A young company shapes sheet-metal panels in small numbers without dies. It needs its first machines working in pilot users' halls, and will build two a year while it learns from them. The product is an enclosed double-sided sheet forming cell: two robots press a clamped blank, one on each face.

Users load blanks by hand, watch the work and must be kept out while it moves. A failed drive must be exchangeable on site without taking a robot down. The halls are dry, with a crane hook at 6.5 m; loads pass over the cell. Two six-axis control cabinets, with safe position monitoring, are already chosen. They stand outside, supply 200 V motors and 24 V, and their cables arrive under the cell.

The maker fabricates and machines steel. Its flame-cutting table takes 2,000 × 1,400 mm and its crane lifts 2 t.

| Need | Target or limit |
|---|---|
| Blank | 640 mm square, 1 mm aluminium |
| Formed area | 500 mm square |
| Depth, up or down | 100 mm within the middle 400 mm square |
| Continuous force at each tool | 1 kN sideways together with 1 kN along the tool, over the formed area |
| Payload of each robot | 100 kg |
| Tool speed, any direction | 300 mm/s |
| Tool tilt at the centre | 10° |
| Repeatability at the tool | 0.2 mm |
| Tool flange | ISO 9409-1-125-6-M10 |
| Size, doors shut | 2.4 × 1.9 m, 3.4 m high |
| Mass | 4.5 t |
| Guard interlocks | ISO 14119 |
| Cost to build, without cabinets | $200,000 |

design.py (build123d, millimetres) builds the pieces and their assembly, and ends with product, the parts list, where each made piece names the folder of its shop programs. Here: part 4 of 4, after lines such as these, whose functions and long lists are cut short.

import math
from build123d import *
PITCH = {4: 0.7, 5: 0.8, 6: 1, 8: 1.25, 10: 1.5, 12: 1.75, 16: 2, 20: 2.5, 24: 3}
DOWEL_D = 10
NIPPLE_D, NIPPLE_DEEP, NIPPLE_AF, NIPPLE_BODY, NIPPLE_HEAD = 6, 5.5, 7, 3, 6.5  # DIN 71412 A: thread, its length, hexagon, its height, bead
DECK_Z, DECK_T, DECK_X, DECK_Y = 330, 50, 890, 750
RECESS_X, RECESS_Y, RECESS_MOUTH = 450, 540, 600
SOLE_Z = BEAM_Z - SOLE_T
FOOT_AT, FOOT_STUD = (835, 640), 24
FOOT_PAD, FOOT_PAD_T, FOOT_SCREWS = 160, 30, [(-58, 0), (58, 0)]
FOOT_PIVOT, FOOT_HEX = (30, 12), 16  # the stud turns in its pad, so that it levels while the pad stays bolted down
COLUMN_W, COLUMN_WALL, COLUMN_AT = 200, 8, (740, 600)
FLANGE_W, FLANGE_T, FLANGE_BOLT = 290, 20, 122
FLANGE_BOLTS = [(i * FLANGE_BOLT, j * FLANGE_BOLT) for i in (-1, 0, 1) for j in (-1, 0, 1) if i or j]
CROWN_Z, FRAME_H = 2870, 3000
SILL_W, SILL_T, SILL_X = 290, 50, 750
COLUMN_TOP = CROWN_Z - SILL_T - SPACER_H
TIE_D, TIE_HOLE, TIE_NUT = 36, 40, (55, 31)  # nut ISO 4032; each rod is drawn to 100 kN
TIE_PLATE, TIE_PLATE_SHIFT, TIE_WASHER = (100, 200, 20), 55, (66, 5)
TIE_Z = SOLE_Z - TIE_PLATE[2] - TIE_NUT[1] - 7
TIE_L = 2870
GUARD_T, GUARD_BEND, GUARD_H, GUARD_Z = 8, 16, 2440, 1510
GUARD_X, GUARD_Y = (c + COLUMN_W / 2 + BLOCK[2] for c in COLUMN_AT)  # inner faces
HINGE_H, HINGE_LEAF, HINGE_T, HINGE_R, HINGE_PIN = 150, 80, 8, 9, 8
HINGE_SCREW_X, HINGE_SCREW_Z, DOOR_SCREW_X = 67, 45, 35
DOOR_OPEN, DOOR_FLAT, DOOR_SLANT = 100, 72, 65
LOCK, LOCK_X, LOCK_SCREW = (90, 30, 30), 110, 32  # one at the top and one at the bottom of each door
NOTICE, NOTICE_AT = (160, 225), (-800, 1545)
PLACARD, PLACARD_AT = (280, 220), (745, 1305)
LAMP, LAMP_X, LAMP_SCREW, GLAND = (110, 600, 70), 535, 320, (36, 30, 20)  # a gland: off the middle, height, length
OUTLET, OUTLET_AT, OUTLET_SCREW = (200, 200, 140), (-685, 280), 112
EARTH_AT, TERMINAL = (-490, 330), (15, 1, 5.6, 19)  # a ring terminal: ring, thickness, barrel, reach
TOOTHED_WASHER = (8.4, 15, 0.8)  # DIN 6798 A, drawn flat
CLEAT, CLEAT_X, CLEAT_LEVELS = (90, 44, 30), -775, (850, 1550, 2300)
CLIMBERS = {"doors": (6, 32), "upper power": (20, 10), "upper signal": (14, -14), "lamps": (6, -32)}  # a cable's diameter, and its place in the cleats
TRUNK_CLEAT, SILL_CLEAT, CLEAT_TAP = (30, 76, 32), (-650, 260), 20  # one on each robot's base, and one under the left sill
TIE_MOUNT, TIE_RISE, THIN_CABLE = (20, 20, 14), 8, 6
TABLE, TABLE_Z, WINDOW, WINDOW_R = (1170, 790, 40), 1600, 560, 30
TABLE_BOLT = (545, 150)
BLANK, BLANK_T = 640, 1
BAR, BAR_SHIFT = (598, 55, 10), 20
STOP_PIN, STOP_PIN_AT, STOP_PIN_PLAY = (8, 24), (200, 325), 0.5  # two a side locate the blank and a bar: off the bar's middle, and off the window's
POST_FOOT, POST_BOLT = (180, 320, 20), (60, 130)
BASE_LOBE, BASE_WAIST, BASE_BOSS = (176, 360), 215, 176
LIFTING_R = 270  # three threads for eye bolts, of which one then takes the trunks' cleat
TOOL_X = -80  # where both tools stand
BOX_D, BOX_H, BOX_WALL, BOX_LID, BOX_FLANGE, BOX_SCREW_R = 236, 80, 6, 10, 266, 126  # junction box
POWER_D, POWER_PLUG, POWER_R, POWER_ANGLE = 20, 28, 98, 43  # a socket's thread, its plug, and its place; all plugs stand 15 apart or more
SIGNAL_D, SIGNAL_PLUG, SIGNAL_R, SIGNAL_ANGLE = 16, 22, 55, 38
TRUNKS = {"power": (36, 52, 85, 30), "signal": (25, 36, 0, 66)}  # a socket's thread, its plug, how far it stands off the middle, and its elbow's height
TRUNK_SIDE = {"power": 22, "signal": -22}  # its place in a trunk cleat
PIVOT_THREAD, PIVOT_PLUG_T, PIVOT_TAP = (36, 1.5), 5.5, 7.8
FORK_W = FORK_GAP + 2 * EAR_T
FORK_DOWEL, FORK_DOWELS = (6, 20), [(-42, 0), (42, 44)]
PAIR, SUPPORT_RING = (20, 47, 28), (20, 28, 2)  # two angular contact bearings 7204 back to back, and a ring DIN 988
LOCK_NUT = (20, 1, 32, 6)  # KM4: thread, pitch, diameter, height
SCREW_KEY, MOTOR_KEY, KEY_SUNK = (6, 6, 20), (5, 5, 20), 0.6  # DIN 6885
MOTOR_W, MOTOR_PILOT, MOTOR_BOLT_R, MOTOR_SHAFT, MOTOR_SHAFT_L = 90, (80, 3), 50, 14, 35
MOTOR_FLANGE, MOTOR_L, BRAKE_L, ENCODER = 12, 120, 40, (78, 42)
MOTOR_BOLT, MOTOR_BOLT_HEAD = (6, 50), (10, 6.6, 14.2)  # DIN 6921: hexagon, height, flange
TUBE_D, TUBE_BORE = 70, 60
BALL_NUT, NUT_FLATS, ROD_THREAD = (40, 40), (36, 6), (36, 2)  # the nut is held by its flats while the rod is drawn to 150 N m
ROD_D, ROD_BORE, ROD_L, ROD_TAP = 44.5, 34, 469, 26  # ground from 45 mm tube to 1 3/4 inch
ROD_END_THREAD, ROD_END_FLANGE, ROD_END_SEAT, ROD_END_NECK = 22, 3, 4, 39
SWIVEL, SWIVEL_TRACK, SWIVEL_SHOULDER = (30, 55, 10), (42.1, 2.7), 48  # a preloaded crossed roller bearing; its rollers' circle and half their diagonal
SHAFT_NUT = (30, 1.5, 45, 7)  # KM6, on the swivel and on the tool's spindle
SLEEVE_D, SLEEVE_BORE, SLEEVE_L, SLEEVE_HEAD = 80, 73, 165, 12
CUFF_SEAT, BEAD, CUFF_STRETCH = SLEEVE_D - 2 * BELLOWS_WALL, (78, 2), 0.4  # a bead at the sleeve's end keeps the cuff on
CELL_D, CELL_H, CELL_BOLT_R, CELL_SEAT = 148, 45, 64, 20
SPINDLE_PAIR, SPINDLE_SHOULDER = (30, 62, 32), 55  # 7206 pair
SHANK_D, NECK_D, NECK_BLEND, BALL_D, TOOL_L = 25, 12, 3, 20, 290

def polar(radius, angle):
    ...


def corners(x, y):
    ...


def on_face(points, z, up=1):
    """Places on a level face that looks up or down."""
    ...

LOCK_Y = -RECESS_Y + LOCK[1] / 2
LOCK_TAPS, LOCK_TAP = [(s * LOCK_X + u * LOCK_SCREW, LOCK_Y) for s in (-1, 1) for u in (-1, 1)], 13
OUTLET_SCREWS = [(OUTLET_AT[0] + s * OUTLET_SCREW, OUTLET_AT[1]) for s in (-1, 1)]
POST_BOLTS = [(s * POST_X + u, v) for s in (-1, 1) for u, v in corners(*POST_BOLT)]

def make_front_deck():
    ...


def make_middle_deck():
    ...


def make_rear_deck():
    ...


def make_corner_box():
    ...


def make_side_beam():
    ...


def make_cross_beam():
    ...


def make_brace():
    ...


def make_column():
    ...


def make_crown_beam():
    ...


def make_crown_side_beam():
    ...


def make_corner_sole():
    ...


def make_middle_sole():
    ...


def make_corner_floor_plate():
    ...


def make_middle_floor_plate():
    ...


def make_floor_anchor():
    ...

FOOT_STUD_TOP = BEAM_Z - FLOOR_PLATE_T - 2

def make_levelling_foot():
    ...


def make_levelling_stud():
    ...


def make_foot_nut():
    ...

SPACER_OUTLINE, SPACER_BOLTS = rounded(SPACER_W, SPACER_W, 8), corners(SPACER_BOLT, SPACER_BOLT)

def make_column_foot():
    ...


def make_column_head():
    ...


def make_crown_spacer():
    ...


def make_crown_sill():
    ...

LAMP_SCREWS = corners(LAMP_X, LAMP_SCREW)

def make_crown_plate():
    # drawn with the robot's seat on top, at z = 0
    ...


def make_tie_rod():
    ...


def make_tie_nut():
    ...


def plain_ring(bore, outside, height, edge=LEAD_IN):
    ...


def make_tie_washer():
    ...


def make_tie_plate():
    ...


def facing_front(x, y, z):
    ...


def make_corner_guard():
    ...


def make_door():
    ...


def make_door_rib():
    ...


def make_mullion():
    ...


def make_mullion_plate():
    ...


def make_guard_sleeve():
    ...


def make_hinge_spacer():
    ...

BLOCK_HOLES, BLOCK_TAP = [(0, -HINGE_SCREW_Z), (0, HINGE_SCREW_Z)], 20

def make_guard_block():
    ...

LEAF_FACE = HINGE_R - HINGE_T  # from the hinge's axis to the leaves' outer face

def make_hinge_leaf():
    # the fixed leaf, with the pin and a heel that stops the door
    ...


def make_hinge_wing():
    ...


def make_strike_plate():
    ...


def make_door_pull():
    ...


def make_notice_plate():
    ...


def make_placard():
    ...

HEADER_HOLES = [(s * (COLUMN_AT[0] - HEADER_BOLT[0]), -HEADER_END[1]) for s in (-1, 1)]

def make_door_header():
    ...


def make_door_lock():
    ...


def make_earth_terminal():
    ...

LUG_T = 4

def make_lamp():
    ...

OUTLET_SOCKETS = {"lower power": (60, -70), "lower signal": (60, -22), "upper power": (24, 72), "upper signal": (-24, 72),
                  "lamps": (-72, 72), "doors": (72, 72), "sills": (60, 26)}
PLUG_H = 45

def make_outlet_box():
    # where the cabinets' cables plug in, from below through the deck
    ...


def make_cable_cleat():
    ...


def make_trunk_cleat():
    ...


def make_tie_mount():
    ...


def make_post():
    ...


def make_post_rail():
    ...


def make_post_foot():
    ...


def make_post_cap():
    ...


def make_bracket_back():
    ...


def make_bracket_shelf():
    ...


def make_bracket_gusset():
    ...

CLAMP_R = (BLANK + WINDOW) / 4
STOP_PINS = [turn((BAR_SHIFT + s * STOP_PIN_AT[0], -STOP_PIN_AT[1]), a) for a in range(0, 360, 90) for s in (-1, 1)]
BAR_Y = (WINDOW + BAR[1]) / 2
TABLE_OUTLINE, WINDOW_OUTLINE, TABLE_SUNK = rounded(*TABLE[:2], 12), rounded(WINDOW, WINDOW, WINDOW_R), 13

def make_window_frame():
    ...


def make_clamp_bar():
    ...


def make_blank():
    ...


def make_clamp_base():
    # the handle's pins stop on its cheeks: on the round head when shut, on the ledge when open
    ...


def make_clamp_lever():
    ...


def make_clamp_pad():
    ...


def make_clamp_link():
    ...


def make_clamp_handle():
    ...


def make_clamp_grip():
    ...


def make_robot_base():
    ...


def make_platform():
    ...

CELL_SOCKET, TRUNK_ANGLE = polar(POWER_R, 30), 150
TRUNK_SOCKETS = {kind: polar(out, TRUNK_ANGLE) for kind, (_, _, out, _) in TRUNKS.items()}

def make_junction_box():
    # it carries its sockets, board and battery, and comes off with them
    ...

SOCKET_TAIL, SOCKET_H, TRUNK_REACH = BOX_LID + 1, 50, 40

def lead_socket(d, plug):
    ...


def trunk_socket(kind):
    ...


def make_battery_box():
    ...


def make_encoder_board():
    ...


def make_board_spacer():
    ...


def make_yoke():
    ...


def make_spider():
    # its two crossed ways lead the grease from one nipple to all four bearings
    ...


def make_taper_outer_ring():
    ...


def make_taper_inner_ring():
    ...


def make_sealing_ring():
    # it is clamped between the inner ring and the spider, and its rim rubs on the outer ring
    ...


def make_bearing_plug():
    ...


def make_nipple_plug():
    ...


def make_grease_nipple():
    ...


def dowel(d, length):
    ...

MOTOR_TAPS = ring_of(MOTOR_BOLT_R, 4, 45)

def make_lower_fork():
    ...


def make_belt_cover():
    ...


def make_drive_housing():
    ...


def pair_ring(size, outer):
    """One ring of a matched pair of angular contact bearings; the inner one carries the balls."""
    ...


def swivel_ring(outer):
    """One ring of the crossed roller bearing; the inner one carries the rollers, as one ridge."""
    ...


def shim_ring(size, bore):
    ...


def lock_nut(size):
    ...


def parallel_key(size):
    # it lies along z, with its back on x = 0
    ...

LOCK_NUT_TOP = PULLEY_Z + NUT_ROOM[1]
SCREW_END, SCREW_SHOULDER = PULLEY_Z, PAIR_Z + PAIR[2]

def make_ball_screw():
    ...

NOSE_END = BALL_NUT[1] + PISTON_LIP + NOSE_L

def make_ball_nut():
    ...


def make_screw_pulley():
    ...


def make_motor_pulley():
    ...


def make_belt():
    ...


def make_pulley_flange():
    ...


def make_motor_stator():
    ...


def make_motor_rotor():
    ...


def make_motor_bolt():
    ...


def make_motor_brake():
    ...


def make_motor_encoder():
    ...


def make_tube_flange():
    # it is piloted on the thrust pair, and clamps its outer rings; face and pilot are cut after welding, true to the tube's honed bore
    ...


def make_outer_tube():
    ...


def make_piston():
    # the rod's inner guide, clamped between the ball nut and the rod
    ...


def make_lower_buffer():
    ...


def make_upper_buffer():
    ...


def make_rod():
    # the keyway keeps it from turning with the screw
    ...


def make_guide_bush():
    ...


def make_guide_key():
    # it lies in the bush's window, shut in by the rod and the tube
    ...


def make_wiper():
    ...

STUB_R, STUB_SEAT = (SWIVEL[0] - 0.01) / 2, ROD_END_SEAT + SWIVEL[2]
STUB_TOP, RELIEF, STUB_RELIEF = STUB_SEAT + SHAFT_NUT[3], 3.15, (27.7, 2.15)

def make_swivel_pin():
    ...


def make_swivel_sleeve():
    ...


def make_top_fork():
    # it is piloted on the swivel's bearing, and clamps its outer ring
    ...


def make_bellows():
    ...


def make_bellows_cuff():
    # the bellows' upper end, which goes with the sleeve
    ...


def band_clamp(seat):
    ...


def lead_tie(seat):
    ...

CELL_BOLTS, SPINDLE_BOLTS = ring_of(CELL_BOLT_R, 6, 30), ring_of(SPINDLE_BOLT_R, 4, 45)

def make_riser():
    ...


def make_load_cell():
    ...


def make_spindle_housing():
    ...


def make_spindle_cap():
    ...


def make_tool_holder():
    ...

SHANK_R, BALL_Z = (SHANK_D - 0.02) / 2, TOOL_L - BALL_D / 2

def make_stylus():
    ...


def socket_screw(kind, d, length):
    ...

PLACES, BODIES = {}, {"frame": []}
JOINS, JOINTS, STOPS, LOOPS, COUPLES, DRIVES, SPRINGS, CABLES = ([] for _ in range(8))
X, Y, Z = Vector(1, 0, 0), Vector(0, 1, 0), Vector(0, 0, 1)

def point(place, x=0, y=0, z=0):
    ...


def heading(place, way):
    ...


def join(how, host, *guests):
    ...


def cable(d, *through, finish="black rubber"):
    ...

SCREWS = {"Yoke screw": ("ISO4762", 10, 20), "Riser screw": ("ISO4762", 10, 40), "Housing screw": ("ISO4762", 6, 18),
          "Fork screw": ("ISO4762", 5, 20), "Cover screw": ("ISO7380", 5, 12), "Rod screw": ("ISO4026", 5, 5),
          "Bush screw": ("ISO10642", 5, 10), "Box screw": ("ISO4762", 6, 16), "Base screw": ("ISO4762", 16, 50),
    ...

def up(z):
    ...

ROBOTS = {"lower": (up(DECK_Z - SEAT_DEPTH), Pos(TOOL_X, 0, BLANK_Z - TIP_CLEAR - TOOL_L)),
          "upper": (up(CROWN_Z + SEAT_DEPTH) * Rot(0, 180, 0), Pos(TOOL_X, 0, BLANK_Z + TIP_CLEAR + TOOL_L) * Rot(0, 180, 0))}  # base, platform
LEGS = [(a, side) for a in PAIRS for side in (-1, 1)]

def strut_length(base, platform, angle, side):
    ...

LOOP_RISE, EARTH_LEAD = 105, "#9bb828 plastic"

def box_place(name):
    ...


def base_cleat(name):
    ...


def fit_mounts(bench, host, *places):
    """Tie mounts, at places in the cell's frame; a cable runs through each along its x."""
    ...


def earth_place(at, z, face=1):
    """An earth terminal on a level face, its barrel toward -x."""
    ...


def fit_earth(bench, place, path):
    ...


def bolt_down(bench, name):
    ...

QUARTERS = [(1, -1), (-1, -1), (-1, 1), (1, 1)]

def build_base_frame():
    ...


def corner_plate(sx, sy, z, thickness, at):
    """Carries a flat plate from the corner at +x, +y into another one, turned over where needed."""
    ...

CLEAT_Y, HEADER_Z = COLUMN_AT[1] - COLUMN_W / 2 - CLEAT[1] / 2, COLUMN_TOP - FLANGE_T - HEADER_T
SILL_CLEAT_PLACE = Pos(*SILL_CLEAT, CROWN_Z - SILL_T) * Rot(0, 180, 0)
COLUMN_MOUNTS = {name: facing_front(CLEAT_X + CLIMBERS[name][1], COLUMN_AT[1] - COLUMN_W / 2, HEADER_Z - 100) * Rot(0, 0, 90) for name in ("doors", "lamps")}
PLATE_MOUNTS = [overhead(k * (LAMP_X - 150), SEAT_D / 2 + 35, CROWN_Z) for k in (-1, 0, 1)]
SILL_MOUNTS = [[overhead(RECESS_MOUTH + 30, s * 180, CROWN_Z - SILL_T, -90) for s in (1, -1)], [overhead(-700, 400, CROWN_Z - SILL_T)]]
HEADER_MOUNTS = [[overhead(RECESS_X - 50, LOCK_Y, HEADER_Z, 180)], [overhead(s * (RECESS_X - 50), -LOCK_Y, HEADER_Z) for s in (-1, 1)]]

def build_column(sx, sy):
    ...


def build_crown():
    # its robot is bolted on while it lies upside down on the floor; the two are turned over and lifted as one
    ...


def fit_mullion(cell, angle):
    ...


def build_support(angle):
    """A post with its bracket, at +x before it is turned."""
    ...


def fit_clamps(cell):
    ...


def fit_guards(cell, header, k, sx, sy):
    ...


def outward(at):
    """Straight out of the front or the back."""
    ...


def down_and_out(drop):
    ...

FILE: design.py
def wire_cell():
    def at(x, y, z, way):
        return "frame", Pos(x, y, z), way

    def outlet(name):
        return at(OUTLET_AT[0] + OUTLET_SOCKETS[name][0], OUTLET_AT[1] + OUTLET_SOCKETS[name][1], DECK_Z + OUTLET[2] + PLUG_H, Z)

    def arch(name, r=80):
        return [outlet(name), *[("frame", outlet(name)[1] * Pos(x, 0, z), way) for x, z, way in ((r, r, X), (2 * r, 0, -Z))]]

    def climb(name):
        return [outlet(name), *[at(CLEAT_X + CLIMBERS[name][1], CLEAT_Y, z, Z) for z in CLEAT_LEVELS]]

    def tied(*mounts):
        return [("frame", mount * up(TIE_RISE), X) for mount in mounts]

    def through_cleat(cleat, kind):
        return "frame", cleat * Pos(0, TRUNK_SIDE[kind], TRUNK_CLEAT[2] / 2), -X

    def into_box(robot, kind):
        """A trunk is clamped on the base between two yokes, under the struts' swing, and rises to its plug."""
        elbow = box_place(robot) * Pos(*TRUNK_SOCKETS[kind]) * Rot(0, 0, TRUNK_ANGLE)
        _, in_cleat, _ = through_cleat(base_cleat(robot), kind)
        return [("frame", in_cleat * Pos(x, 0), -X) for x in (BASE_LOBE[1] - LIFTING_R, 0)] + [("frame", elbow * Pos(TRUNK_REACH, 0, BOX_H + TRUNKS[kind][3]), -X)]

    for kind in TRUNKS:
        d, x = CLIMBERS[f"upper {kind}"]
        cable(d, *arch(f"lower {kind}"), *into_box("lower", kind))
        cable(d, *climb(f"upper {kind}"), at(CLEAT_X + x, 330 + TRUNK_SIDE[kind], CROWN_Z - 210, (Z - Y).normalized()), through_cleat(SILL_CLEAT_PLACE, kind),
              at(-LAMP_X + 20, SILL_CLEAT[1] + TRUNK_SIDE[kind], CROWN_Z - LAMP[2] - 20, X), *into_box("upper", kind), finish="#5c6784 plastic")
    cable(4, at(OUTLET_AT[0] + OUTLET[0] / 2, EARTH_AT[1], DECK_Z + 40, X), ("frame", earth_place(EARTH_AT, DECK_Z) * Pos(TERMINAL[3], 0, TERMINAL[2] / 2), -X), finish=EARTH_LEAD)
    lamp_y, lamp_z = LAMP[1] / 2 + GLAND[2], CROWN_Z - GLAND[1]
    cable(THIN_CABLE, *climb("lamps"), *tied(COLUMN_MOUNTS["lamps"]), at(CLEAT_X - 20, CLEAT_Y - 55, HEADER_Z + 30, Z), *tied(*SILL_MOUNTS[1]),
          at(-RECESS_MOUTH, 395, CROWN_Z - SILL_T - TIE_RISE, X), at(-LAMP_X - GLAND[0], lamp_y, lamp_z, -Y))
    cable(THIN_CABLE, at(GLAND[0] - LAMP_X, lamp_y, lamp_z, Y), *tied(*PLATE_MOUNTS), at(LAMP_X - GLAND[0], lamp_y, lamp_z, -Y))
    inner, outer, top, low = LOCK_X - LOCK[0] / 2, LOCK_X + LOCK[0] / 2, HEADER_Z - LOCK[2] / 2, DECK_Z + LOCK[2] / 2
    cable(THIN_CABLE, *climb("doors"), *tied(COLUMN_MOUNTS["doors"]), at(-RECESS_MOUTH, CLEAT_Y, top, X), *tied(HEADER_MOUNTS[1][0]), at(-outer, -LOCK_Y, top, X))
    cable(THIN_CABLE, at(outer, -LOCK_Y, top, X), *tied(HEADER_MOUNTS[1][1]), at(LAMP_X, -LOCK_Y - 100, top, (X - Y).normalized()),
          *tied(*SILL_MOUNTS[0]), at(LAMP_X, LOCK_Y + 100, top, (-X - Y).normalized()), *tied(*HEADER_MOUNTS[0]), at(outer, LOCK_Y, top, -X))
    cable(THIN_CABLE, *arch("sills", 40), at(-RECESS_X, RECESS_Y - 110, DECK_Z + 30, (X + Y - Z / 2).normalized()), at(-outer - 100, -LOCK_Y, low, X), at(-outer, -LOCK_Y, low, X))
    cable(THIN_CABLE, at(outer, -LOCK_Y, low, X), *[at(RECESS_MOUTH - 30, s * 250, DECK_Z + 4, -Y) for s in (1, -1)], at(outer, LOCK_Y, low, -X))
    for z in (top, low):
        for y in (LOCK_Y, -LOCK_Y):
            cable(THIN_CABLE, at(-inner, y, z, X), at(inner, y, z, X))


def build_cell():
    cell = build_base_frame()
    axes = [(sx * COLUMN_AT[0], sy * COLUMN_AT[1]) for sx, sy in QUARTERS]
    for k, (quarter, (x, y)) in enumerate(zip(QUARTERS, axes)):
        cell.take(f"column {k + 1}", build_column(*quarter))
        cell.singly("Column screw", on_face([(x + u, y + v) for u, v in FLANGE_BOLTS], DECK_Z + FLANGE_T), lambda at: [220 * Z, (Vector(at.X - x, at.Y - y)) * 0.8])
    bolt_down(cell, "lower")
    for angle in (0, 180):
        cell.take(f"support {angle}", build_support(angle))
    cell.screw("Post screw", *on_face(POST_BOLTS, DECK_Z + POST_FOOT[2]))
    table, = cell.put("Window frame", up(TABLE_Z), travel=300)
    cell.screw("Table screw", *on_face(corners(*TABLE_BOLT), TABLE_Z - TABLE_SUNK))
    join("press", table, *cell.put("Stop pin", *on_face(STOP_PINS, TABLE_Z - STOP_PIN[1] / 2)))
    blank, = cell.put("Blank", up(TABLE_Z))
    join("rests", table, blank)  # the blank lies between the stop pins and its bars on them, until the sixteen clamps press on the bars
    join("rests", blank, *cell.put("Clamp bar", *[Rot(0, 0, a) * Pos(BAR_SHIFT, -BAR_Y, TABLE_Z + BLANK_T) for a in range(0, 360, 90)]))
    fit_clamps(cell)

    cell.put("Crown spacer", *on_face(axes, COLUMN_TOP))
    cell.take("crown", build_crown(), travel=1300)
    cell.screw("Crown screw", *on_face([(x + u, y + v) for x, y in axes for u, v in SPACER_BOLTS], CROWN_Z))
    plates = [corner_plate(sx, sy, SOLE_Z - TIE_PLATE[2], TIE_PLATE[2], COLUMN_AT) for sx, sy in QUARTERS]
    cell.singly("Tie plate", plates, outward)
    cell.singly("Tie nut", on_face(axes, SOLE_Z - TIE_PLATE[2], -1), outward)
    cell.put("Tie rod", *on_face(axes, TIE_Z), travel=TIE_L)
    cell.put("Tie washer", *on_face(axes, CROWN_Z))
    cell.put("Tie nut", *on_face(axes, CROWN_Z + TIE_WASHER[1]))
    for angle in (0, 180):
        fit_mullion(cell, angle)
    cell.put("Lamp", *on_face([(-LAMP_X, 0), (LAMP_X, 0)], CROWN_Z, -1), way=-Z)
    cell.singly("Door screw", on_face(LAMP_SCREWS, CROWN_Z - LUG_T, -1), down_and_out(200))
    cell.put("Outlet box", Pos(*OUTLET_AT, DECK_Z))
    cell.singly("Door screw", on_face(OUTLET_SCREWS, DECK_Z + LUG_T), lambda at: [250 * Z, -500 * X])
    fit_earth(cell, earth_place(EARTH_AT, DECK_Z), lambda at: [60 * Z, *outward(at)])
    both = [Rot(0, 0, 0), Rot(0, 0, 180)]
    headers = [cell.put("Door header", r * up(HEADER_Z), way=Vector(heading(r, -Y)), travel=300)[0] for r in both]
    cell.singly("Header screw", [r * p for r in both for p in on_face(HEADER_HOLES, HEADER_Z, -1)], down_and_out(80))
    for header, mounts in zip(headers, HEADER_MOUNTS):
        fit_mounts(cell, header, *mounts)
    for z, face in ((HEADER_Z, -1), (DECK_Z, 1)):
        cell.singly("Door lock", [r * p for r in both for p in on_face([(-LOCK_X, LOCK_Y), (LOCK_X, LOCK_Y)], z, -face)], outward)
        cell.singly("Lock screw", [r * p for r in both for p in on_face(LOCK_TAPS, z + face * LOCK[2], face)], down_and_out(-60 * face))
    panels = [fit_guards(cell, headers[sy > 0], k, sx, sy) for k, (sx, sy) in enumerate(QUARTERS)]
    for panel, sign, (x, z) in ((panels[0], "Placard", PLACARD_AT), (panels[1], "Notice plate", NOTICE_AT)):
        join("glue", panel, *cell.put(sign, facing_front(x, -GUARD_Y - GUARD_T, z), way=-Y))
    wire_cell()
    return cell.steps


def copies(piece, shape):
    return [place * shape for place in PLACES[piece]]


def screws(piece):
    return copies(piece, socket_screw(*SCREWS[piece]))


def made(folder, material, finish, **more):
    return {"folder": folder, "material": material, "finish": finish, **more}


def bought(name, material, finish, grams, *threads, **more):
    return {"bought": name, "material": material, "finish": finish, "grams": grams, **({"threads": list(threads)} if threads else {}), **more}


def thread(male, d, pitch, start, end):
    ends = [list(p) if isinstance(p, tuple) else [0, 0, p] for p in (start, end)]
    return {"male": male, "d": d, "pitch": pitch, "from": ends[0], "to": ends[1]}


def forming_pass():

    def move(x, y, back=0, tilt=0, seconds=0.4):
        lengths = {}
        for name, (base, home) in ROBOTS.items():
            platform = Pos(x - TOOL_X, y) * home * up(TOOL_L - back - 1) * Rot(tilt if name == "lower" else -tilt, 0, 0) * up(-TOOL_L)
            for k, leg in enumerate(LEGS):
                lengths[f"{name} strut {k + 1}"] = round(strut_length(base, platform, *leg) - strut_length(base, home, *leg), 2)
        return {"move": lengths, "seconds": seconds, "steady": True}

    doors = [{"move": {f"door {k}": angle}, "seconds": 0.45} for k, angle in ((1, DOOR_OPEN), (2, DOOR_OPEN), (2, 0), (1, 0))]
    return [move(0, 0, 130, 0, 0.5), *doors, move(0, 0, 45, 15, 0.4), move(0, 0, 45, -15, 0.5), move(-220, 0, 25, 0, 0.4),
            *[move(*polar(220, a), seconds=0.17) for a in range(180, -181, -20)], move(TOOL_X, 0, 12, seconds=0.3), move(TOOL_X, 0, -1, seconds=0.2)]


if __name__ == "__main__":
    ORDER = build_cell()
    assembly = Compound(children=[
        *copies("Front deck", make_front_deck()),  # Front deck
        *copies("Middle deck", make_middle_deck()),  # Middle deck
        *copies("Rear deck", make_rear_deck()),  # Rear deck
        *copies("Corner box", make_corner_box()),  # Corner box
        *copies("Side beam", make_side_beam()),  # Side beam
        *copies("Cross beam", make_cross_beam()),  # Cross beam
        *copies("Brace", make_brace()),  # Brace
        *copies("Corner sole", make_corner_sole()),  # Corner sole
        *copies("Middle sole", make_middle_sole()),  # Middle sole
        *copies("Corner floor plate", make_corner_floor_plate()),  # Corner floor plate
        *copies("Middle floor plate", make_middle_floor_plate()),  # Middle floor plate
        *copies("Column", make_column()),  # Column
        *copies("Column foot", make_column_foot()),  # Column foot
        *copies("Column head", make_column_head()),  # Column head
        *copies("Guard block", make_guard_block()),  # Guard block
        *copies("Crown spacer", make_crown_spacer()),  # Crown spacer
        *copies("Crown sill", make_crown_sill()),  # Crown sill
        *copies("Crown plate", make_crown_plate()),  # Crown plate
        *copies("Crown beam", make_crown_beam()),  # Crown beam
        *copies("Crown side beam", make_crown_side_beam()),  # Crown side beam
        *copies("Tie plate", make_tie_plate()),  # Tie plate
        *copies("Corner guard", make_corner_guard()),  # Corner guard
        *copies("Door", make_door()),  # Door
        *copies("Door rib", make_door_rib()),  # Door rib
        *copies("Mullion", make_mullion()),  # Mullion
        *copies("Mullion plate", make_mullion_plate()),  # Mullion plate
        *copies("Strike plate", make_strike_plate()),  # Strike plate
        *copies("Door header", make_door_header()),  # Door header
        *copies("Notice plate", make_notice_plate()),  # Notice plate
        *copies("Placard", make_placard()),  # Placard
        *copies("Post", make_post()),  # Post
        *copies("Post foot", make_post_foot()),  # Post foot
        *copies("Post cap", make_post_cap()),  # Post cap
        *copies("Post rail", make_post_rail()),  # Post rail
        *copies("Bracket back", make_bracket_back()),  # Bracket back
        *copies("Bracket shelf", make_bracket_shelf()),  # Bracket shelf
        *copies("Bracket gusset", make_bracket_gusset()),  # Bracket gusset
        *copies("Window frame", make_window_frame()),  # Window frame
        *copies("Clamp bar", make_clamp_bar()),  # Clamp bar
        *copies("Robot base", make_robot_base()),  # Robot base
        *copies("Junction box", make_junction_box()),  # Junction box
        *copies("Encoder board", make_encoder_board()),  # Encoder board
        *copies("Base yoke", make_yoke()),  # Base yoke
        *copies("Platform yoke", make_yoke()),  # Platform yoke
        *copies("Spider", make_spider()),  # Spider
        *copies("Bearing plug", make_bearing_plug()),  # Bearing plug
        *copies("Nipple plug", make_nipple_plug()),  # Nipple plug
        *copies("Lower fork", make_lower_fork()),  # Lower fork
        *copies("Belt cover", make_belt_cover()),  # Belt cover
        *copies("Drive housing", make_drive_housing()),  # Drive housing
        *copies("Pulley flange", make_pulley_flange()),  # Pulley flange
        *copies("Tube flange", make_tube_flange()),  # Tube flange
        *copies("Outer tube", make_outer_tube()),  # Outer tube
        *copies("Piston", make_piston()),  # Piston
        *copies("Rod", make_rod()),  # Rod
        *copies("Guide bush", make_guide_bush()),  # Guide bush
        *copies("Guide key", make_guide_key()),  # Guide key
        *copies("Swivel pin", make_swivel_pin()),  # Swivel pin
        *copies("Swivel sleeve", make_swivel_sleeve()),  # Swivel sleeve
        *copies("Top fork", make_top_fork()),  # Top fork
        *copies("Platform", make_platform()),  # Platform
        *copies("Riser", make_riser()),  # Riser
        *copies("Spindle housing", make_spindle_housing()),  # Spindle housing
        *copies("Spindle cap", make_spindle_cap()),  # Spindle cap
        *copies("Tool holder", make_tool_holder()),  # Tool holder
        *copies("Stylus", make_stylus()),  # Stylus
        *copies("Levelling foot", make_levelling_foot()),  # Levelling foot
        *copies("Levelling stud", make_levelling_stud()),  # Levelling stud
        *copies("Floor anchor", make_floor_anchor()),  # Floor anchor
        *copies("Foot nut", make_foot_nut()),  # Foot nut
        *copies("Tie rod", make_tie_rod()),  # Tie rod
        *copies("Tie nut", make_tie_nut()),  # Tie nut
        *copies("Tie washer", make_tie_washer()),  # Tie washer
        *copies("Guard sleeve", make_guard_sleeve()),  # Guard sleeve
        *copies("Hinge spacer", make_hinge_spacer()),  # Hinge spacer
        *copies("Hinge leaf", make_hinge_leaf()),  # Hinge leaf
        *copies("Hinge wing", make_hinge_wing()),  # Hinge wing
        *copies("Door pull", make_door_pull()),  # Door pull
        *copies("Door lock", make_door_lock()),  # Door lock
        *copies("Earth terminal", make_earth_terminal()),  # Earth terminal
        *copies("Earth washer", plain_ring(*TOOTHED_WASHER, 0.1)),  # Earth washer
        *copies("Lamp", make_lamp()),  # Lamp
        *copies("Outlet box", make_outlet_box()),  # Outlet box
        *copies("Cable cleat", make_cable_cleat()),  # Cable cleat
        *copies("Trunk cleat", make_trunk_cleat()),  # Trunk cleat
        *copies("Tie mount", make_tie_mount()),  # Tie mount
        *copies("Tube tie", lead_tie(TUBE_D)),  # Tube tie
        *copies("Sleeve tie", lead_tie(SLEEVE_D)),  # Sleeve tie
        *copies("Blank", make_blank()),  # Blank
        *copies("Stop pin", dowel(*STOP_PIN)),  # Stop pin
        *copies("Clamp base", make_clamp_base()),  # Clamp base
        *copies("Clamp lever", make_clamp_lever()),  # Clamp lever
        *copies("Clamp pad", make_clamp_pad()),  # Clamp pad
        *copies("Clamp link", make_clamp_link()),  # Clamp link
        *copies("Clamp handle", make_clamp_handle()),  # Clamp handle
        *copies("Clamp grip", make_clamp_grip()),  # Clamp grip
        *copies("Power socket", lead_socket(POWER_D, POWER_PLUG)),  # Power socket
        *copies("Signal socket", lead_socket(SIGNAL_D, SIGNAL_PLUG)),  # Signal socket
        *copies("Power trunk socket", trunk_socket("power")),  # Power trunk socket
        *copies("Signal trunk socket", trunk_socket("signal")),  # Signal trunk socket
        *copies("Battery box", make_battery_box()),  # Battery box
        *copies("Board spacer", make_board_spacer()),  # Board spacer
        *copies("Dowel", dowel(DOWEL_D, 24)),  # Dowel
        *copies("Seat dowel", dowel(DOWEL_D, 50)),  # Seat dowel
        *copies("Fork dowel", dowel(*FORK_DOWEL)),  # Fork dowel
        *copies("Taper outer ring", make_taper_outer_ring()),  # Taper outer ring
        *copies("Taper inner ring", make_taper_inner_ring()),  # Taper inner ring
        *copies("Sealing ring", make_sealing_ring()),  # Sealing ring
        *copies("Grease nipple", make_grease_nipple()),  # Grease nipple
        *copies("Swivel outer ring", swivel_ring(True)),  # Swivel outer ring
        *copies("Swivel inner ring", swivel_ring(False)),  # Swivel inner ring
        *copies("Swivel shim", shim_ring(SWIVEL, 45)),  # Swivel shim
        *copies("Support ring", plain_ring(SUPPORT_RING[0] + 0.1, *SUPPORT_RING[1:], 0.2)),  # Support ring
        *copies("Bearing shim", shim_ring(PAIR, 37)),  # Bearing shim
        *copies("Spindle shim", shim_ring(SPINDLE_PAIR, 50)),  # Spindle shim
        *copies("Bearing outer ring", pair_ring(PAIR, True)),  # Bearing outer ring
        *copies("Bearing inner ring", pair_ring(PAIR, False)),  # Bearing inner ring
        *copies("Lock nut", lock_nut(LOCK_NUT)),  # Lock nut
        *copies("Ball screw", make_ball_screw()),  # Ball screw
        *copies("Ball nut", make_ball_nut()),  # Ball nut
        *copies("Screw key", parallel_key(SCREW_KEY)),  # Screw key
        *copies("Motor key", parallel_key(MOTOR_KEY)),  # Motor key
        *copies("Screw pulley", make_screw_pulley()),  # Screw pulley
        *copies("Motor pulley", make_motor_pulley()),  # Motor pulley
        *copies("Belt", make_belt()),  # Belt
        *copies("Motor stator", make_motor_stator()),  # Motor stator
        *copies("Motor rotor", make_motor_rotor()),  # Motor rotor
        *copies("Motor brake", make_motor_brake()),  # Motor brake
        *copies("Motor encoder", make_motor_encoder()),  # Motor encoder
        *copies("Motor bolt", make_motor_bolt()),  # Motor bolt
        *copies("Lower buffer", make_lower_buffer()),  # Lower buffer
        *copies("Upper buffer", make_upper_buffer()),  # Upper buffer
        *copies("Wiper", make_wiper()),  # Wiper
        *copies("Bellows", make_bellows()),  # Bellows
        *copies("Bellows cuff", make_bellows_cuff()),  # Bellows cuff
        *copies("Lower band clamp", band_clamp(TUBE_D)),  # Lower band clamp
        *copies("Upper band clamp", band_clamp(CUFF_SEAT)),  # Upper band clamp
        *copies("Load cell", make_load_cell()),  # Load cell
        *copies("Spindle outer ring", pair_ring(SPINDLE_PAIR, True)),  # Spindle outer ring
        *copies("Spindle inner ring", pair_ring(SPINDLE_PAIR, False)),  # Spindle inner ring
        *copies("Shaft nut", lock_nut(SHAFT_NUT)),  # Shaft nut
        *screws("Yoke screw"),  # Yoke screw
        *screws("Riser screw"),  # Riser screw
        *screws("Housing screw"),  # Housing screw
        *screws("Rod screw"),  # Rod screw
        *screws("Fork screw"),  # Fork screw
        *screws("Cover screw"),  # Cover screw
        *screws("Bush screw"),  # Bush screw
        *screws("Box screw"),  # Box screw
        *screws("Base screw"),  # Base screw
        *screws("Load cell screw"),  # Load cell screw
        *screws("Spindle screw"),  # Spindle screw
        *screws("Set screw"),  # Set screw
        *screws("Foot screw"),  # Foot screw
        *screws("Column screw"),  # Column screw
        *screws("Crown screw"),  # Crown screw
        *screws("Post screw"),  # Post screw
        *screws("Bracket screw"),  # Bracket screw
        *screws("Table screw"),  # Table screw
        *screws("Header screw"),  # Header screw
        *screws("Lock screw"),  # Lock screw
        *screws("Guard screw"),  # Guard screw
        *screws("Hinge screw"),  # Hinge screw
        *screws("Door screw"),  # Door screw
        *screws("Board screw"),  # Board screw
        *screws("Cleat screw"),  # Cleat screw
        *screws("Earth screw"),  # Earth screw
    ])

    S235, AL, GREY, YELLOW = "mild steel S235", "aluminium 6061-T6", "#40464e paint", "#f0c10a paint"
    BLUE, DARK, IRON, OCHRE = "#3b4452 paint", "#2b2e33 paint", "#55575a paint", "#c9a21a paint"
    MOTOR = "AC servo motor 90 mm, 1 kW, 200 V, 3.2 N m, 3000 rpm, tapped flange, with 24 V 4.5 N m brake, thermistor, and absolute encoder that reports it"
    BALL_SCREW = "ball screw and preloaded nut 25 x 10, ground, thread 490 long, 20 kN"
    TAPER_BEARING, SWIVEL_BEARING = "single-row taper roller bearing 15 x 35 x 11.75, size 30202, 15.1 kN", "crossed roller bearing 30 x 55 x 10, sealed and preloaded, 8.36 kN"
    FOOT, BELLOWS = "swivel levelling foot M24, cast pad 160 x 160, 40 kN", "round bellows 70 / 77 x 102, coated fabric with a breather, 160 to 760 long"
    BEARINGS, SPINDLE_BEARINGS = "matched angular contact ball bearing pair 7204 DB, sealed", "matched angular contact ball bearing pair 7206 DB, sealed"
    DOOR_HINGE, CLAMP = "guard door hinge 150 mm with stop", "horizontal toggle clamp 2.5 kN"
    EAR_THREADS = [thread(False, *PIVOT_THREAD, (0, s * FORK_W / 2, 0), (0, s * (FORK_W / 2 - PIVOT_TAP), 0)) for s in (-1, 1)]
    product = {
        "name": "Double-sided sheet forming cell with two hexapod robots",
        "yearly": 2,
        "pieces": {
            "Front deck": made("front_deck", S235, "grey steel"),
            "Middle deck": made("middle_deck", S235, "grey steel"),
            "Rear deck": made("rear_deck", S235, "grey steel"),
            "Corner box": made("corner_box", S235, BLUE),
            "Side beam": made("side_beam", S235, BLUE),
            "Cross beam": made("cross_beam", S235, BLUE),
            "Brace": made("brace", S235, BLUE),
            "Corner sole": made("corner_sole", S235, BLUE),
            "Middle sole": made("middle_sole", S235, BLUE),
            "Corner floor plate": made("corner_floor_plate", S235, "#7d8590 paint"),
            "Middle floor plate": made("middle_floor_plate", S235, "#7d8590 paint"),
            "Column": made("column", S235, GREY),
            "Column foot": made("column_foot", S235, GREY),
            "Column head": made("column_head", S235, GREY),
            "Guard block": made("guard_block", S235, GREY),
            "Crown spacer": made("crown_spacer", S235, "blackened steel"),
            "Crown sill": made("crown_sill", S235, GREY),
            "Crown plate": made("crown_plate", S235, "bright steel"),
            "Crown beam": made("crown_beam", S235, GREY),
            "Crown side beam": made("crown_side_beam", S235, GREY),
            "Tie plate": made("tie_plate", S235, "#9a8660 paint"),
            "Corner guard": made("corner_guard", "PC", "clear"),
            "Door": made("door", "PC", "clear"),
            "Door rib": made("door_rib", "PC", "clear"),
            "Mullion": made("mullion", S235, GREY),
            "Mullion plate": made("mullion_plate", S235, GREY),
            "Strike plate": made("strike_plate", S235, IRON),
            "Door header": made("door_header", S235, DARK),
            "Notice plate": made("notice_plate", "acrylic", "white plastic"),
            "Placard": made("placard", "acrylic", "white plastic"),
            "Post": made("post", S235, DARK),
            "Post foot": made("post_foot", S235, DARK),
            "Post cap": made("post_cap", S235, DARK),
            "Post rail": made("post_rail", S235, DARK),
            "Bracket back": made("bracket_back", S235, OCHRE),
            "Bracket shelf": made("bracket_shelf", S235, OCHRE),
            "Bracket gusset": made("bracket_gusset", S235, OCHRE),
            "Window frame": made("window_frame", AL, "aluminium"),
            "Clamp bar": made("clamp_bar", "steel C45", "bright steel"),
            "Robot base": made("robot_base", "cast iron", IRON),
            "Junction box": made("junction_box", AL, DARK),
            "Encoder board": made("encoder_board", "FR4", "green plastic"),
            "Base yoke": made("yoke", "steel C45", IRON, threads=EAR_THREADS),
            "Platform yoke": made("yoke", "steel C45", YELLOW, threads=EAR_THREADS),
            "Spider": made("spider", "alloy steel 42CrMo4", "blackened steel"),
            "Bearing plug": made("bearing_plug", "steel C45", "blackened steel", threads=[thread(True, *PIVOT_THREAD, 0, PIVOT_PLUG_T)]),
            "Nipple plug": made("nipple_plug", "steel C45", "blackened steel", threads=[thread(True, *PIVOT_THREAD, 0, PIVOT_PLUG_T)]),
            "Lower fork": made("lower_fork", "aluminium 7075-T6", YELLOW, threads=EAR_THREADS),
            "Belt cover": made("belt_cover", S235, YELLOW),
            "Drive housing": made("drive_housing", "aluminium A356", YELLOW),
            "Pulley flange": made("pulley_flange", S235, "zinc steel"),
            "Tube flange": made("tube_flange", S235, YELLOW),
            "Outer tube": made("outer_tube", "structural steel S355", YELLOW),
            "Piston": made("piston", "phosphor bronze", "bronze"),
            "Rod": made("rod", "steel C45", "chrome", threads=[thread(False, *ROD_THREAD, 0, ROD_TAP), thread(False, *ROD_THREAD, ROD_L, ROD_L - ROD_TAP)]),
            "Guide bush": made("guide_bush", "phosphor bronze", "bronze"),
            "Guide key": made("guide_key", "phosphor bronze", "bronze"),
            "Swivel pin": made("swivel_pin", "alloy steel 42CrMo4", "bright steel", threads=[thread(True, *ROD_THREAD, -RELIEF, -ROD_END_THREAD), thread(True, *SHAFT_NUT[:2], STUB_SEAT, STUB_TOP)]),
            "Swivel sleeve": made("swivel_sleeve", AL, YELLOW),
            "Top fork": made("top_fork", "aluminium 7075-T6", YELLOW, threads=EAR_THREADS),
            "Platform": made("platform", "aluminium A356", YELLOW),
            "Riser": made("riser", AL, "#5d6168 paint"),
            "Spindle housing": made("spindle_housing", "steel C45", "grey steel"),
            "Spindle cap": made("spindle_cap", "steel C45", "grey steel"),
            "Tool holder": made("tool_holder", "alloy steel 42CrMo4", "bright steel"),
            "Stylus": made("stylus", "tool steel O1", "bright steel"),
            "Levelling foot": bought(FOOT, "cast iron", "#8f7c58 paint", 5300),
            "Levelling stud": bought(FOOT, "steel", "zinc steel", 430, thread(True, FOOT_STUD, PITCH[FOOT_STUD], FOOT_PAD_T + FOOT_HEX, FOOT_STUD_TOP)),
            "Floor anchor": bought("hexagon flange head concrete anchor, 16 mm", "steel", "zinc steel", 80),
            "Foot nut": bought("thin hexagon nut M24", "steel", "zinc steel", 62, thread(False, FOOT_STUD, PITCH[FOOT_STUD], 0, FOOT_STUD / 2)),
            "Tie rod": bought("threaded rod M36 x 2870, class 10.9", "alloy steel 42CrMo4", "black steel", 19800, thread(True, TIE_D, 4, 0, TIE_L)),
            "Tie nut": bought("hexagon nut M36, class 10", "steel", "black steel", 390, thread(False, TIE_D, 4, 0, TIE_NUT[1])),
            "Tie washer": bought("hardened washer for M36", "steel", "black steel", 92),
            "Guard sleeve": bought("flanged spacer sleeve for M8, 12 x 8", "stainless steel 304", "stainless steel", 20),
            "Hinge spacer": bought("spacer sleeve 8.4 x 12 x 8", "stainless steel 304", "stainless steel", 4),
            "Hinge leaf": bought(DOOR_HINGE, "aluminium", "black paint", 300),
            "Hinge wing": bought(DOOR_HINGE, "aluminium", "black paint", 200,
                                 *[thread(False, 8, PITCH[8], (-DOOR_SCREW_X, LEAF_FACE, z), (-DOOR_SCREW_X, HINGE_R, z)) for _, z in BLOCK_HOLES]),
            "Door pull": bought("stick-on door pull 56 x 40", "PC", "#c4c6c8 plastic", 20),
            "Door lock": bought("electromagnetic guard lock with door sensor, 24 V 6 W, 250 N, two channels", "PBT-GF30", "#3a3d42 plastic", 300),
            "Earth terminal": bought("crimp ring terminal M8, 4-6 mm2", "copper", "tin", 2),
            "Earth washer": bought("toothed lock washer for M8, DIN 6798 A", "spring steel", "zinc steel", 0.8),
            "Lamp": bought("LED machine lamp 600 mm, 24 V 30 W", "aluminium", "white plastic", 1300),
            "Outlet box": bought("steel terminal box 200 x 200 x 140 with seven sockets and plugs, IP65", "steel", DARK, 4500),

            "Cable cleat": bought("split cable cleat for four cables, on a weld plate", "steel", "#b9bcc0 paint", 180),
            "Trunk cleat": bought("twin cable cleat for 20 and 14 mm, with one M10 hole", "PA6-GF30", "black plastic", 75),
            "Tie mount": bought("bonded cable tie mount 20 x 20, with its tie", "PA6", "black plastic", 2),
            "Tube tie": bought("cable tie with lead saddle, drawn to 70", "PA6", "black plastic", 2),
            "Sleeve tie": bought("cable tie with lead saddle, drawn to 80", "PA6", "black plastic", 2),
            "Stop pin": {"bought": "ISO2338 8x24"},
            "Blank": bought("aluminium sheet blank 640 x 640 x 1", "aluminium 5052-H32", "aluminium", 1100, prop=True),
            "Clamp base": bought(CLAMP, "steel", "zinc steel", 130),
            "Clamp lever": bought(CLAMP, "steel", "zinc steel", 65),
            "Clamp pad": bought(CLAMP, "rubber CR", "black rubber", 2),
            "Clamp link": bought(CLAMP, "steel", "zinc steel", 12),
            "Clamp handle": bought(CLAMP, "steel", "zinc steel", 105),
            "Clamp grip": bought(CLAMP, "PVC", "#c0283c plastic", 22),
            "Power socket": bought("circular connector, 6 poles, M20 panel socket with keyed 28 mm plug and cord grip, 630 V 20 A", "brass", "nickel", 130,
                                   thread(True, POWER_D, 1.5, 0, -SOCKET_TAIL)),
            "Signal socket": bought("circular connector, 8 poles, M16 panel socket with keyed 22 mm plug and cord grip, 60 V 3 A", "brass", "nickel", 80,
                                    thread(True, SIGNAL_D, 1.5, 0, -SOCKET_TAIL)),
            "Power trunk socket": bought("circular connector, 31 poles, M36 panel socket with keyed 52 mm elbow plug and cord grip, 630 V 20 A a pole", "zinc", "nickel", 450,
                                         thread(True, TRUNKS["power"][0], 1.5, 0, -SOCKET_TAIL)),
            "Signal trunk socket": bought("circular connector, 26 poles, M25 panel socket with keyed 36 mm elbow plug and cord grip, 60 V 3 A a pole", "zinc", "nickel", 280,
                                          thread(True, TRUNKS["signal"][0], 1.5, 0, -SOCKET_TAIL)),
            "Battery box": bought("encoder backup battery box 6 V", "ABS", "black plastic", 90),
            "Board spacer": bought("spacer sleeve 4.3 x 8 x 40", "aluminium", "aluminium", 4),
            "Dowel": {"bought": "ISO2338 10x24"},
            "Seat dowel": {"bought": "ISO2338 10x50"},
            "Fork dowel": {"bought": "ISO2338 6x20"},
            "Taper outer ring": bought(TAPER_BEARING, "bearing steel 100Cr6", "bright steel", 16),
            "Taper inner ring": bought(TAPER_BEARING, "bearing steel 100Cr6", "bright steel", 34),
            "Sealing ring": bought("metal sealing ring for taper roller bearing 30202", "steel", "zinc steel", 2),
            "Grease nipple": bought("grease nipple M6, DIN 71412 A, straight", "steel", "zinc steel", 3.1, thread(True, NIPPLE_D, PITCH[NIPPLE_D], -NIPPLE_DEEP, 0)),
            "Swivel outer ring": bought(SWIVEL_BEARING, "bearing steel 100Cr6", "bright steel", 71),
            "Swivel inner ring": bought(SWIVEL_BEARING, "bearing steel 100Cr6", "bright steel", 49),
            "Swivel shim": bought("bearing shim 45 x 55, from a set of 0.8 to 1.2", "steel", "bright steel", 6),
            "Support ring": bought("support ring DIN 988, 20 x 28 x 2", "spring steel", "bright steel", 5),
            "Bearing shim": bought("bearing shim 37 x 47, from a set of 0.8 to 1.2", "steel", "bright steel", 5),
            "Spindle shim": bought("bearing shim 50 x 62, from a set of 0.8 to 1.2", "steel", "bright steel", 8),
            "Bearing outer ring": bought(BEARINGS, "bearing steel 100Cr6", "bright steel", 100),
            "Bearing inner ring": bought(BEARINGS, "bearing steel 100Cr6", "bright steel", 120),
            "Lock nut": bought("bearing lock nut KM4, M20 x 1", "steel", "black steel", 20, thread(False, *LOCK_NUT[:2], 0, LOCK_NUT[3])),
            "Ball screw": bought(BALL_SCREW, "bearing steel 100Cr6", "bright steel", 1900, thread(True, *LOCK_NUT[:2], SCREW_END, LOCK_NUT_TOP + 1.5)),
            "Ball nut": bought(BALL_SCREW, "bearing steel 100Cr6", "grey steel", 310, thread(True, *ROD_THREAD, BALL_NUT[1], NOSE_END)),
            "Screw key": bought("parallel key 6 x 6 x 20", "steel C45", "bright steel", 5),
            "Motor key": bought("parallel key 5 x 5 x 20", "steel C45", "bright steel", 4),
            "Screw pulley": bought("timing pulley AT5, 36 teeth, 20 mm belt, hub 38, finish-bored 20 with keyway and recess", "steel", "black steel", 330),
            "Motor pulley": bought("timing pulley AT5, 24 teeth, 20 mm belt, bore 14, keyway", "steel", "black steel", 180),
            "Belt": bought("timing belt AT5, polyurethane with steel cords, 20 wide, endless, 350 long, 70 teeth", "TPU", "black rubber", 24, flexible=True),
            "Motor stator": bought(MOTOR, "steel", "black paint", 2300, *[thread(False, MOTOR_BOLT[0], PITCH[MOTOR_BOLT[0]], (*p, 0), (*p, MOTOR_FLANGE)) for p in MOTOR_TAPS]),
            "Motor rotor": bought(MOTOR, "steel", "bright steel", 900, thread(False, 5, PITCH[5], -MOTOR_SHAFT_L, 13 - MOTOR_SHAFT_L)),
            "Motor brake": bought(MOTOR, "steel", "black paint", 700),
            "Motor encoder": bought(MOTOR, "PBT-GF30", "#c8281e plastic", 250),
            "Motor bolt": bought("hex flange bolt M6 x 50, class 8.8, zinc plated, DIN 6921", "steel", "zinc steel", 15, thread(True, MOTOR_BOLT[0], PITCH[MOTOR_BOLT[0]], 18 - MOTOR_BOLT[1], -MOTOR_BOLT[1])),
            "Lower buffer": bought("polyurethane buffer ring 44 x 61 x 5", "TPU", "#d08a28 rubber", 7),
            "Upper buffer": bought("polyurethane buffer ring 43.5 x 58 x 5", "TPU", "#d08a28 rubber", 5),
            "Wiper": bought("rod wiper 44.45 x 54 x 5", "rubber NBR", "black rubber", 4),
            "Bellows": bought(BELLOWS, "rubber CR", "#6f7072 rubber", 250, flexible=True),
            "Bellows cuff": bought(BELLOWS, "rubber CR", "#6f7072 rubber", 10, flexible=True),
            "Lower band clamp": bought("band clamp 60 to 80", "stainless steel 304", "stainless steel", 28),
            "Upper band clamp": bought("band clamp 70 to 90", "stainless steel 304", "stainless steel", 30),
            "Load cell": bought("six-axis load cell 148 mm, 10 kN, 400 N m, 24 V", "stainless steel", "#77797c paint", 3400,
                                *[thread(False, 6, PITCH[6], (*p, CELL_H), (*p, CELL_H - 14)) for p in SPINDLE_BOLTS]),
            "Spindle outer ring": bought(SPINDLE_BEARINGS, "bearing steel 100Cr6", "bright steel", 180),
            "Spindle inner ring": bought(SPINDLE_BEARINGS, "bearing steel 100Cr6", "bright steel", 220),
            "Shaft nut": bought("bearing lock nut KM6, M30 x 1.5", "steel", "black steel", 43, thread(False, *SHAFT_NUT[:2], 0, SHAFT_NUT[3])),
            **{name: {"bought": f"{kind} M{d}x{length}"} for name, (kind, d, length) in SCREWS.items()},
        },
        "bodies": BODIES, "joins": JOINS, "joints": JOINTS, "stops": STOPS, "loops": LOOPS, "couples": COUPLES,
        "drives": DRIVES, "springs": SPRINGS,
        "tools": [{"on": f"Stylus-{k + 1}", "at": point(platform, z=TOOL_L), "payload_kg": 100} for k, (_, platform) in enumerate(ROBOTS.values())],
        # Each robot has a cabinet of its own, which is left out; its cables plug into the outlet box from below
        # - 400 V three-phase, 8 A, feeds each cabinet through its isolator and breaker. Its transformer and six-axis amplifier give each motor
        #   200 V, 5.7 A and 17 A at peak, through the power trunk (1.5 mm2 cores and earth), the junction box and the motor's 9 mm lead.
        #   The amplifier trips on overcurrent, on its model of each winding's heat, and on a motor's thermistor. That is wired inside the motor
        #   to its encoder, which sends the reading with the position on its serial pair, so it needs no core of its own.
        #   Earth goes on to each motor and its strut in the motor's lead, to each junction box and to the deck.
        # - 24 V, 10 A from the cabinet's supply, on fused outputs: six brake outputs of 0.5 A, in the same trunk and leads; in the lower cabinet also
        #   the two lamps (2.5 A) and the eight door locks (2 A), each set in parallel on a looped-through cable.
        # - 5 V, 2 A from the amplifier: six encoders, on its serial inputs, through the signal trunk, the encoder board and the 6 mm leads.
        #   The 6 V battery on the junction box keeps their counts, through a fuse on the board.
        #   The load cell takes 24 V, 0.2 A; its signals go to the cabinet in the same trunk.
        # - Stop circuit, two channels, shared by both cabinets: their stop buttons, the pendant's button and enabling switch, and the sensors of the
        #   eight door locks in series. It opens the amplifiers' contactors and drops all twelve brakes. The motors have no fans.
        # - Safe position monitor, two channels, in each cabinet: it works the platform's place out from the encoders, apart from the program, and opens
        #   the stop circuit if the tool leaves the window, if a strut nears its buffer too fast to brake, or if an encoder's count is in doubt.
        "cables": CABLES,
        "order": ORDER,
        "show": forming_pass(),
        "spec": {"size": [None, None, FRAME_H], "volts": 200,  # as it comes from the cabinets
                 "loads": [{"on": "Stylus-1", "newtons": 1000, "way": [1, 0, 0], "at": point(ROBOTS["lower"][1], z=BALL_Z)},
                           {"on": "Window frame-1", "newtons": 1100, "way": [0, 0, -1], "at": [0, -CLAMP_R, TABLE_Z]}],
                 "grams": 3700000},
    }
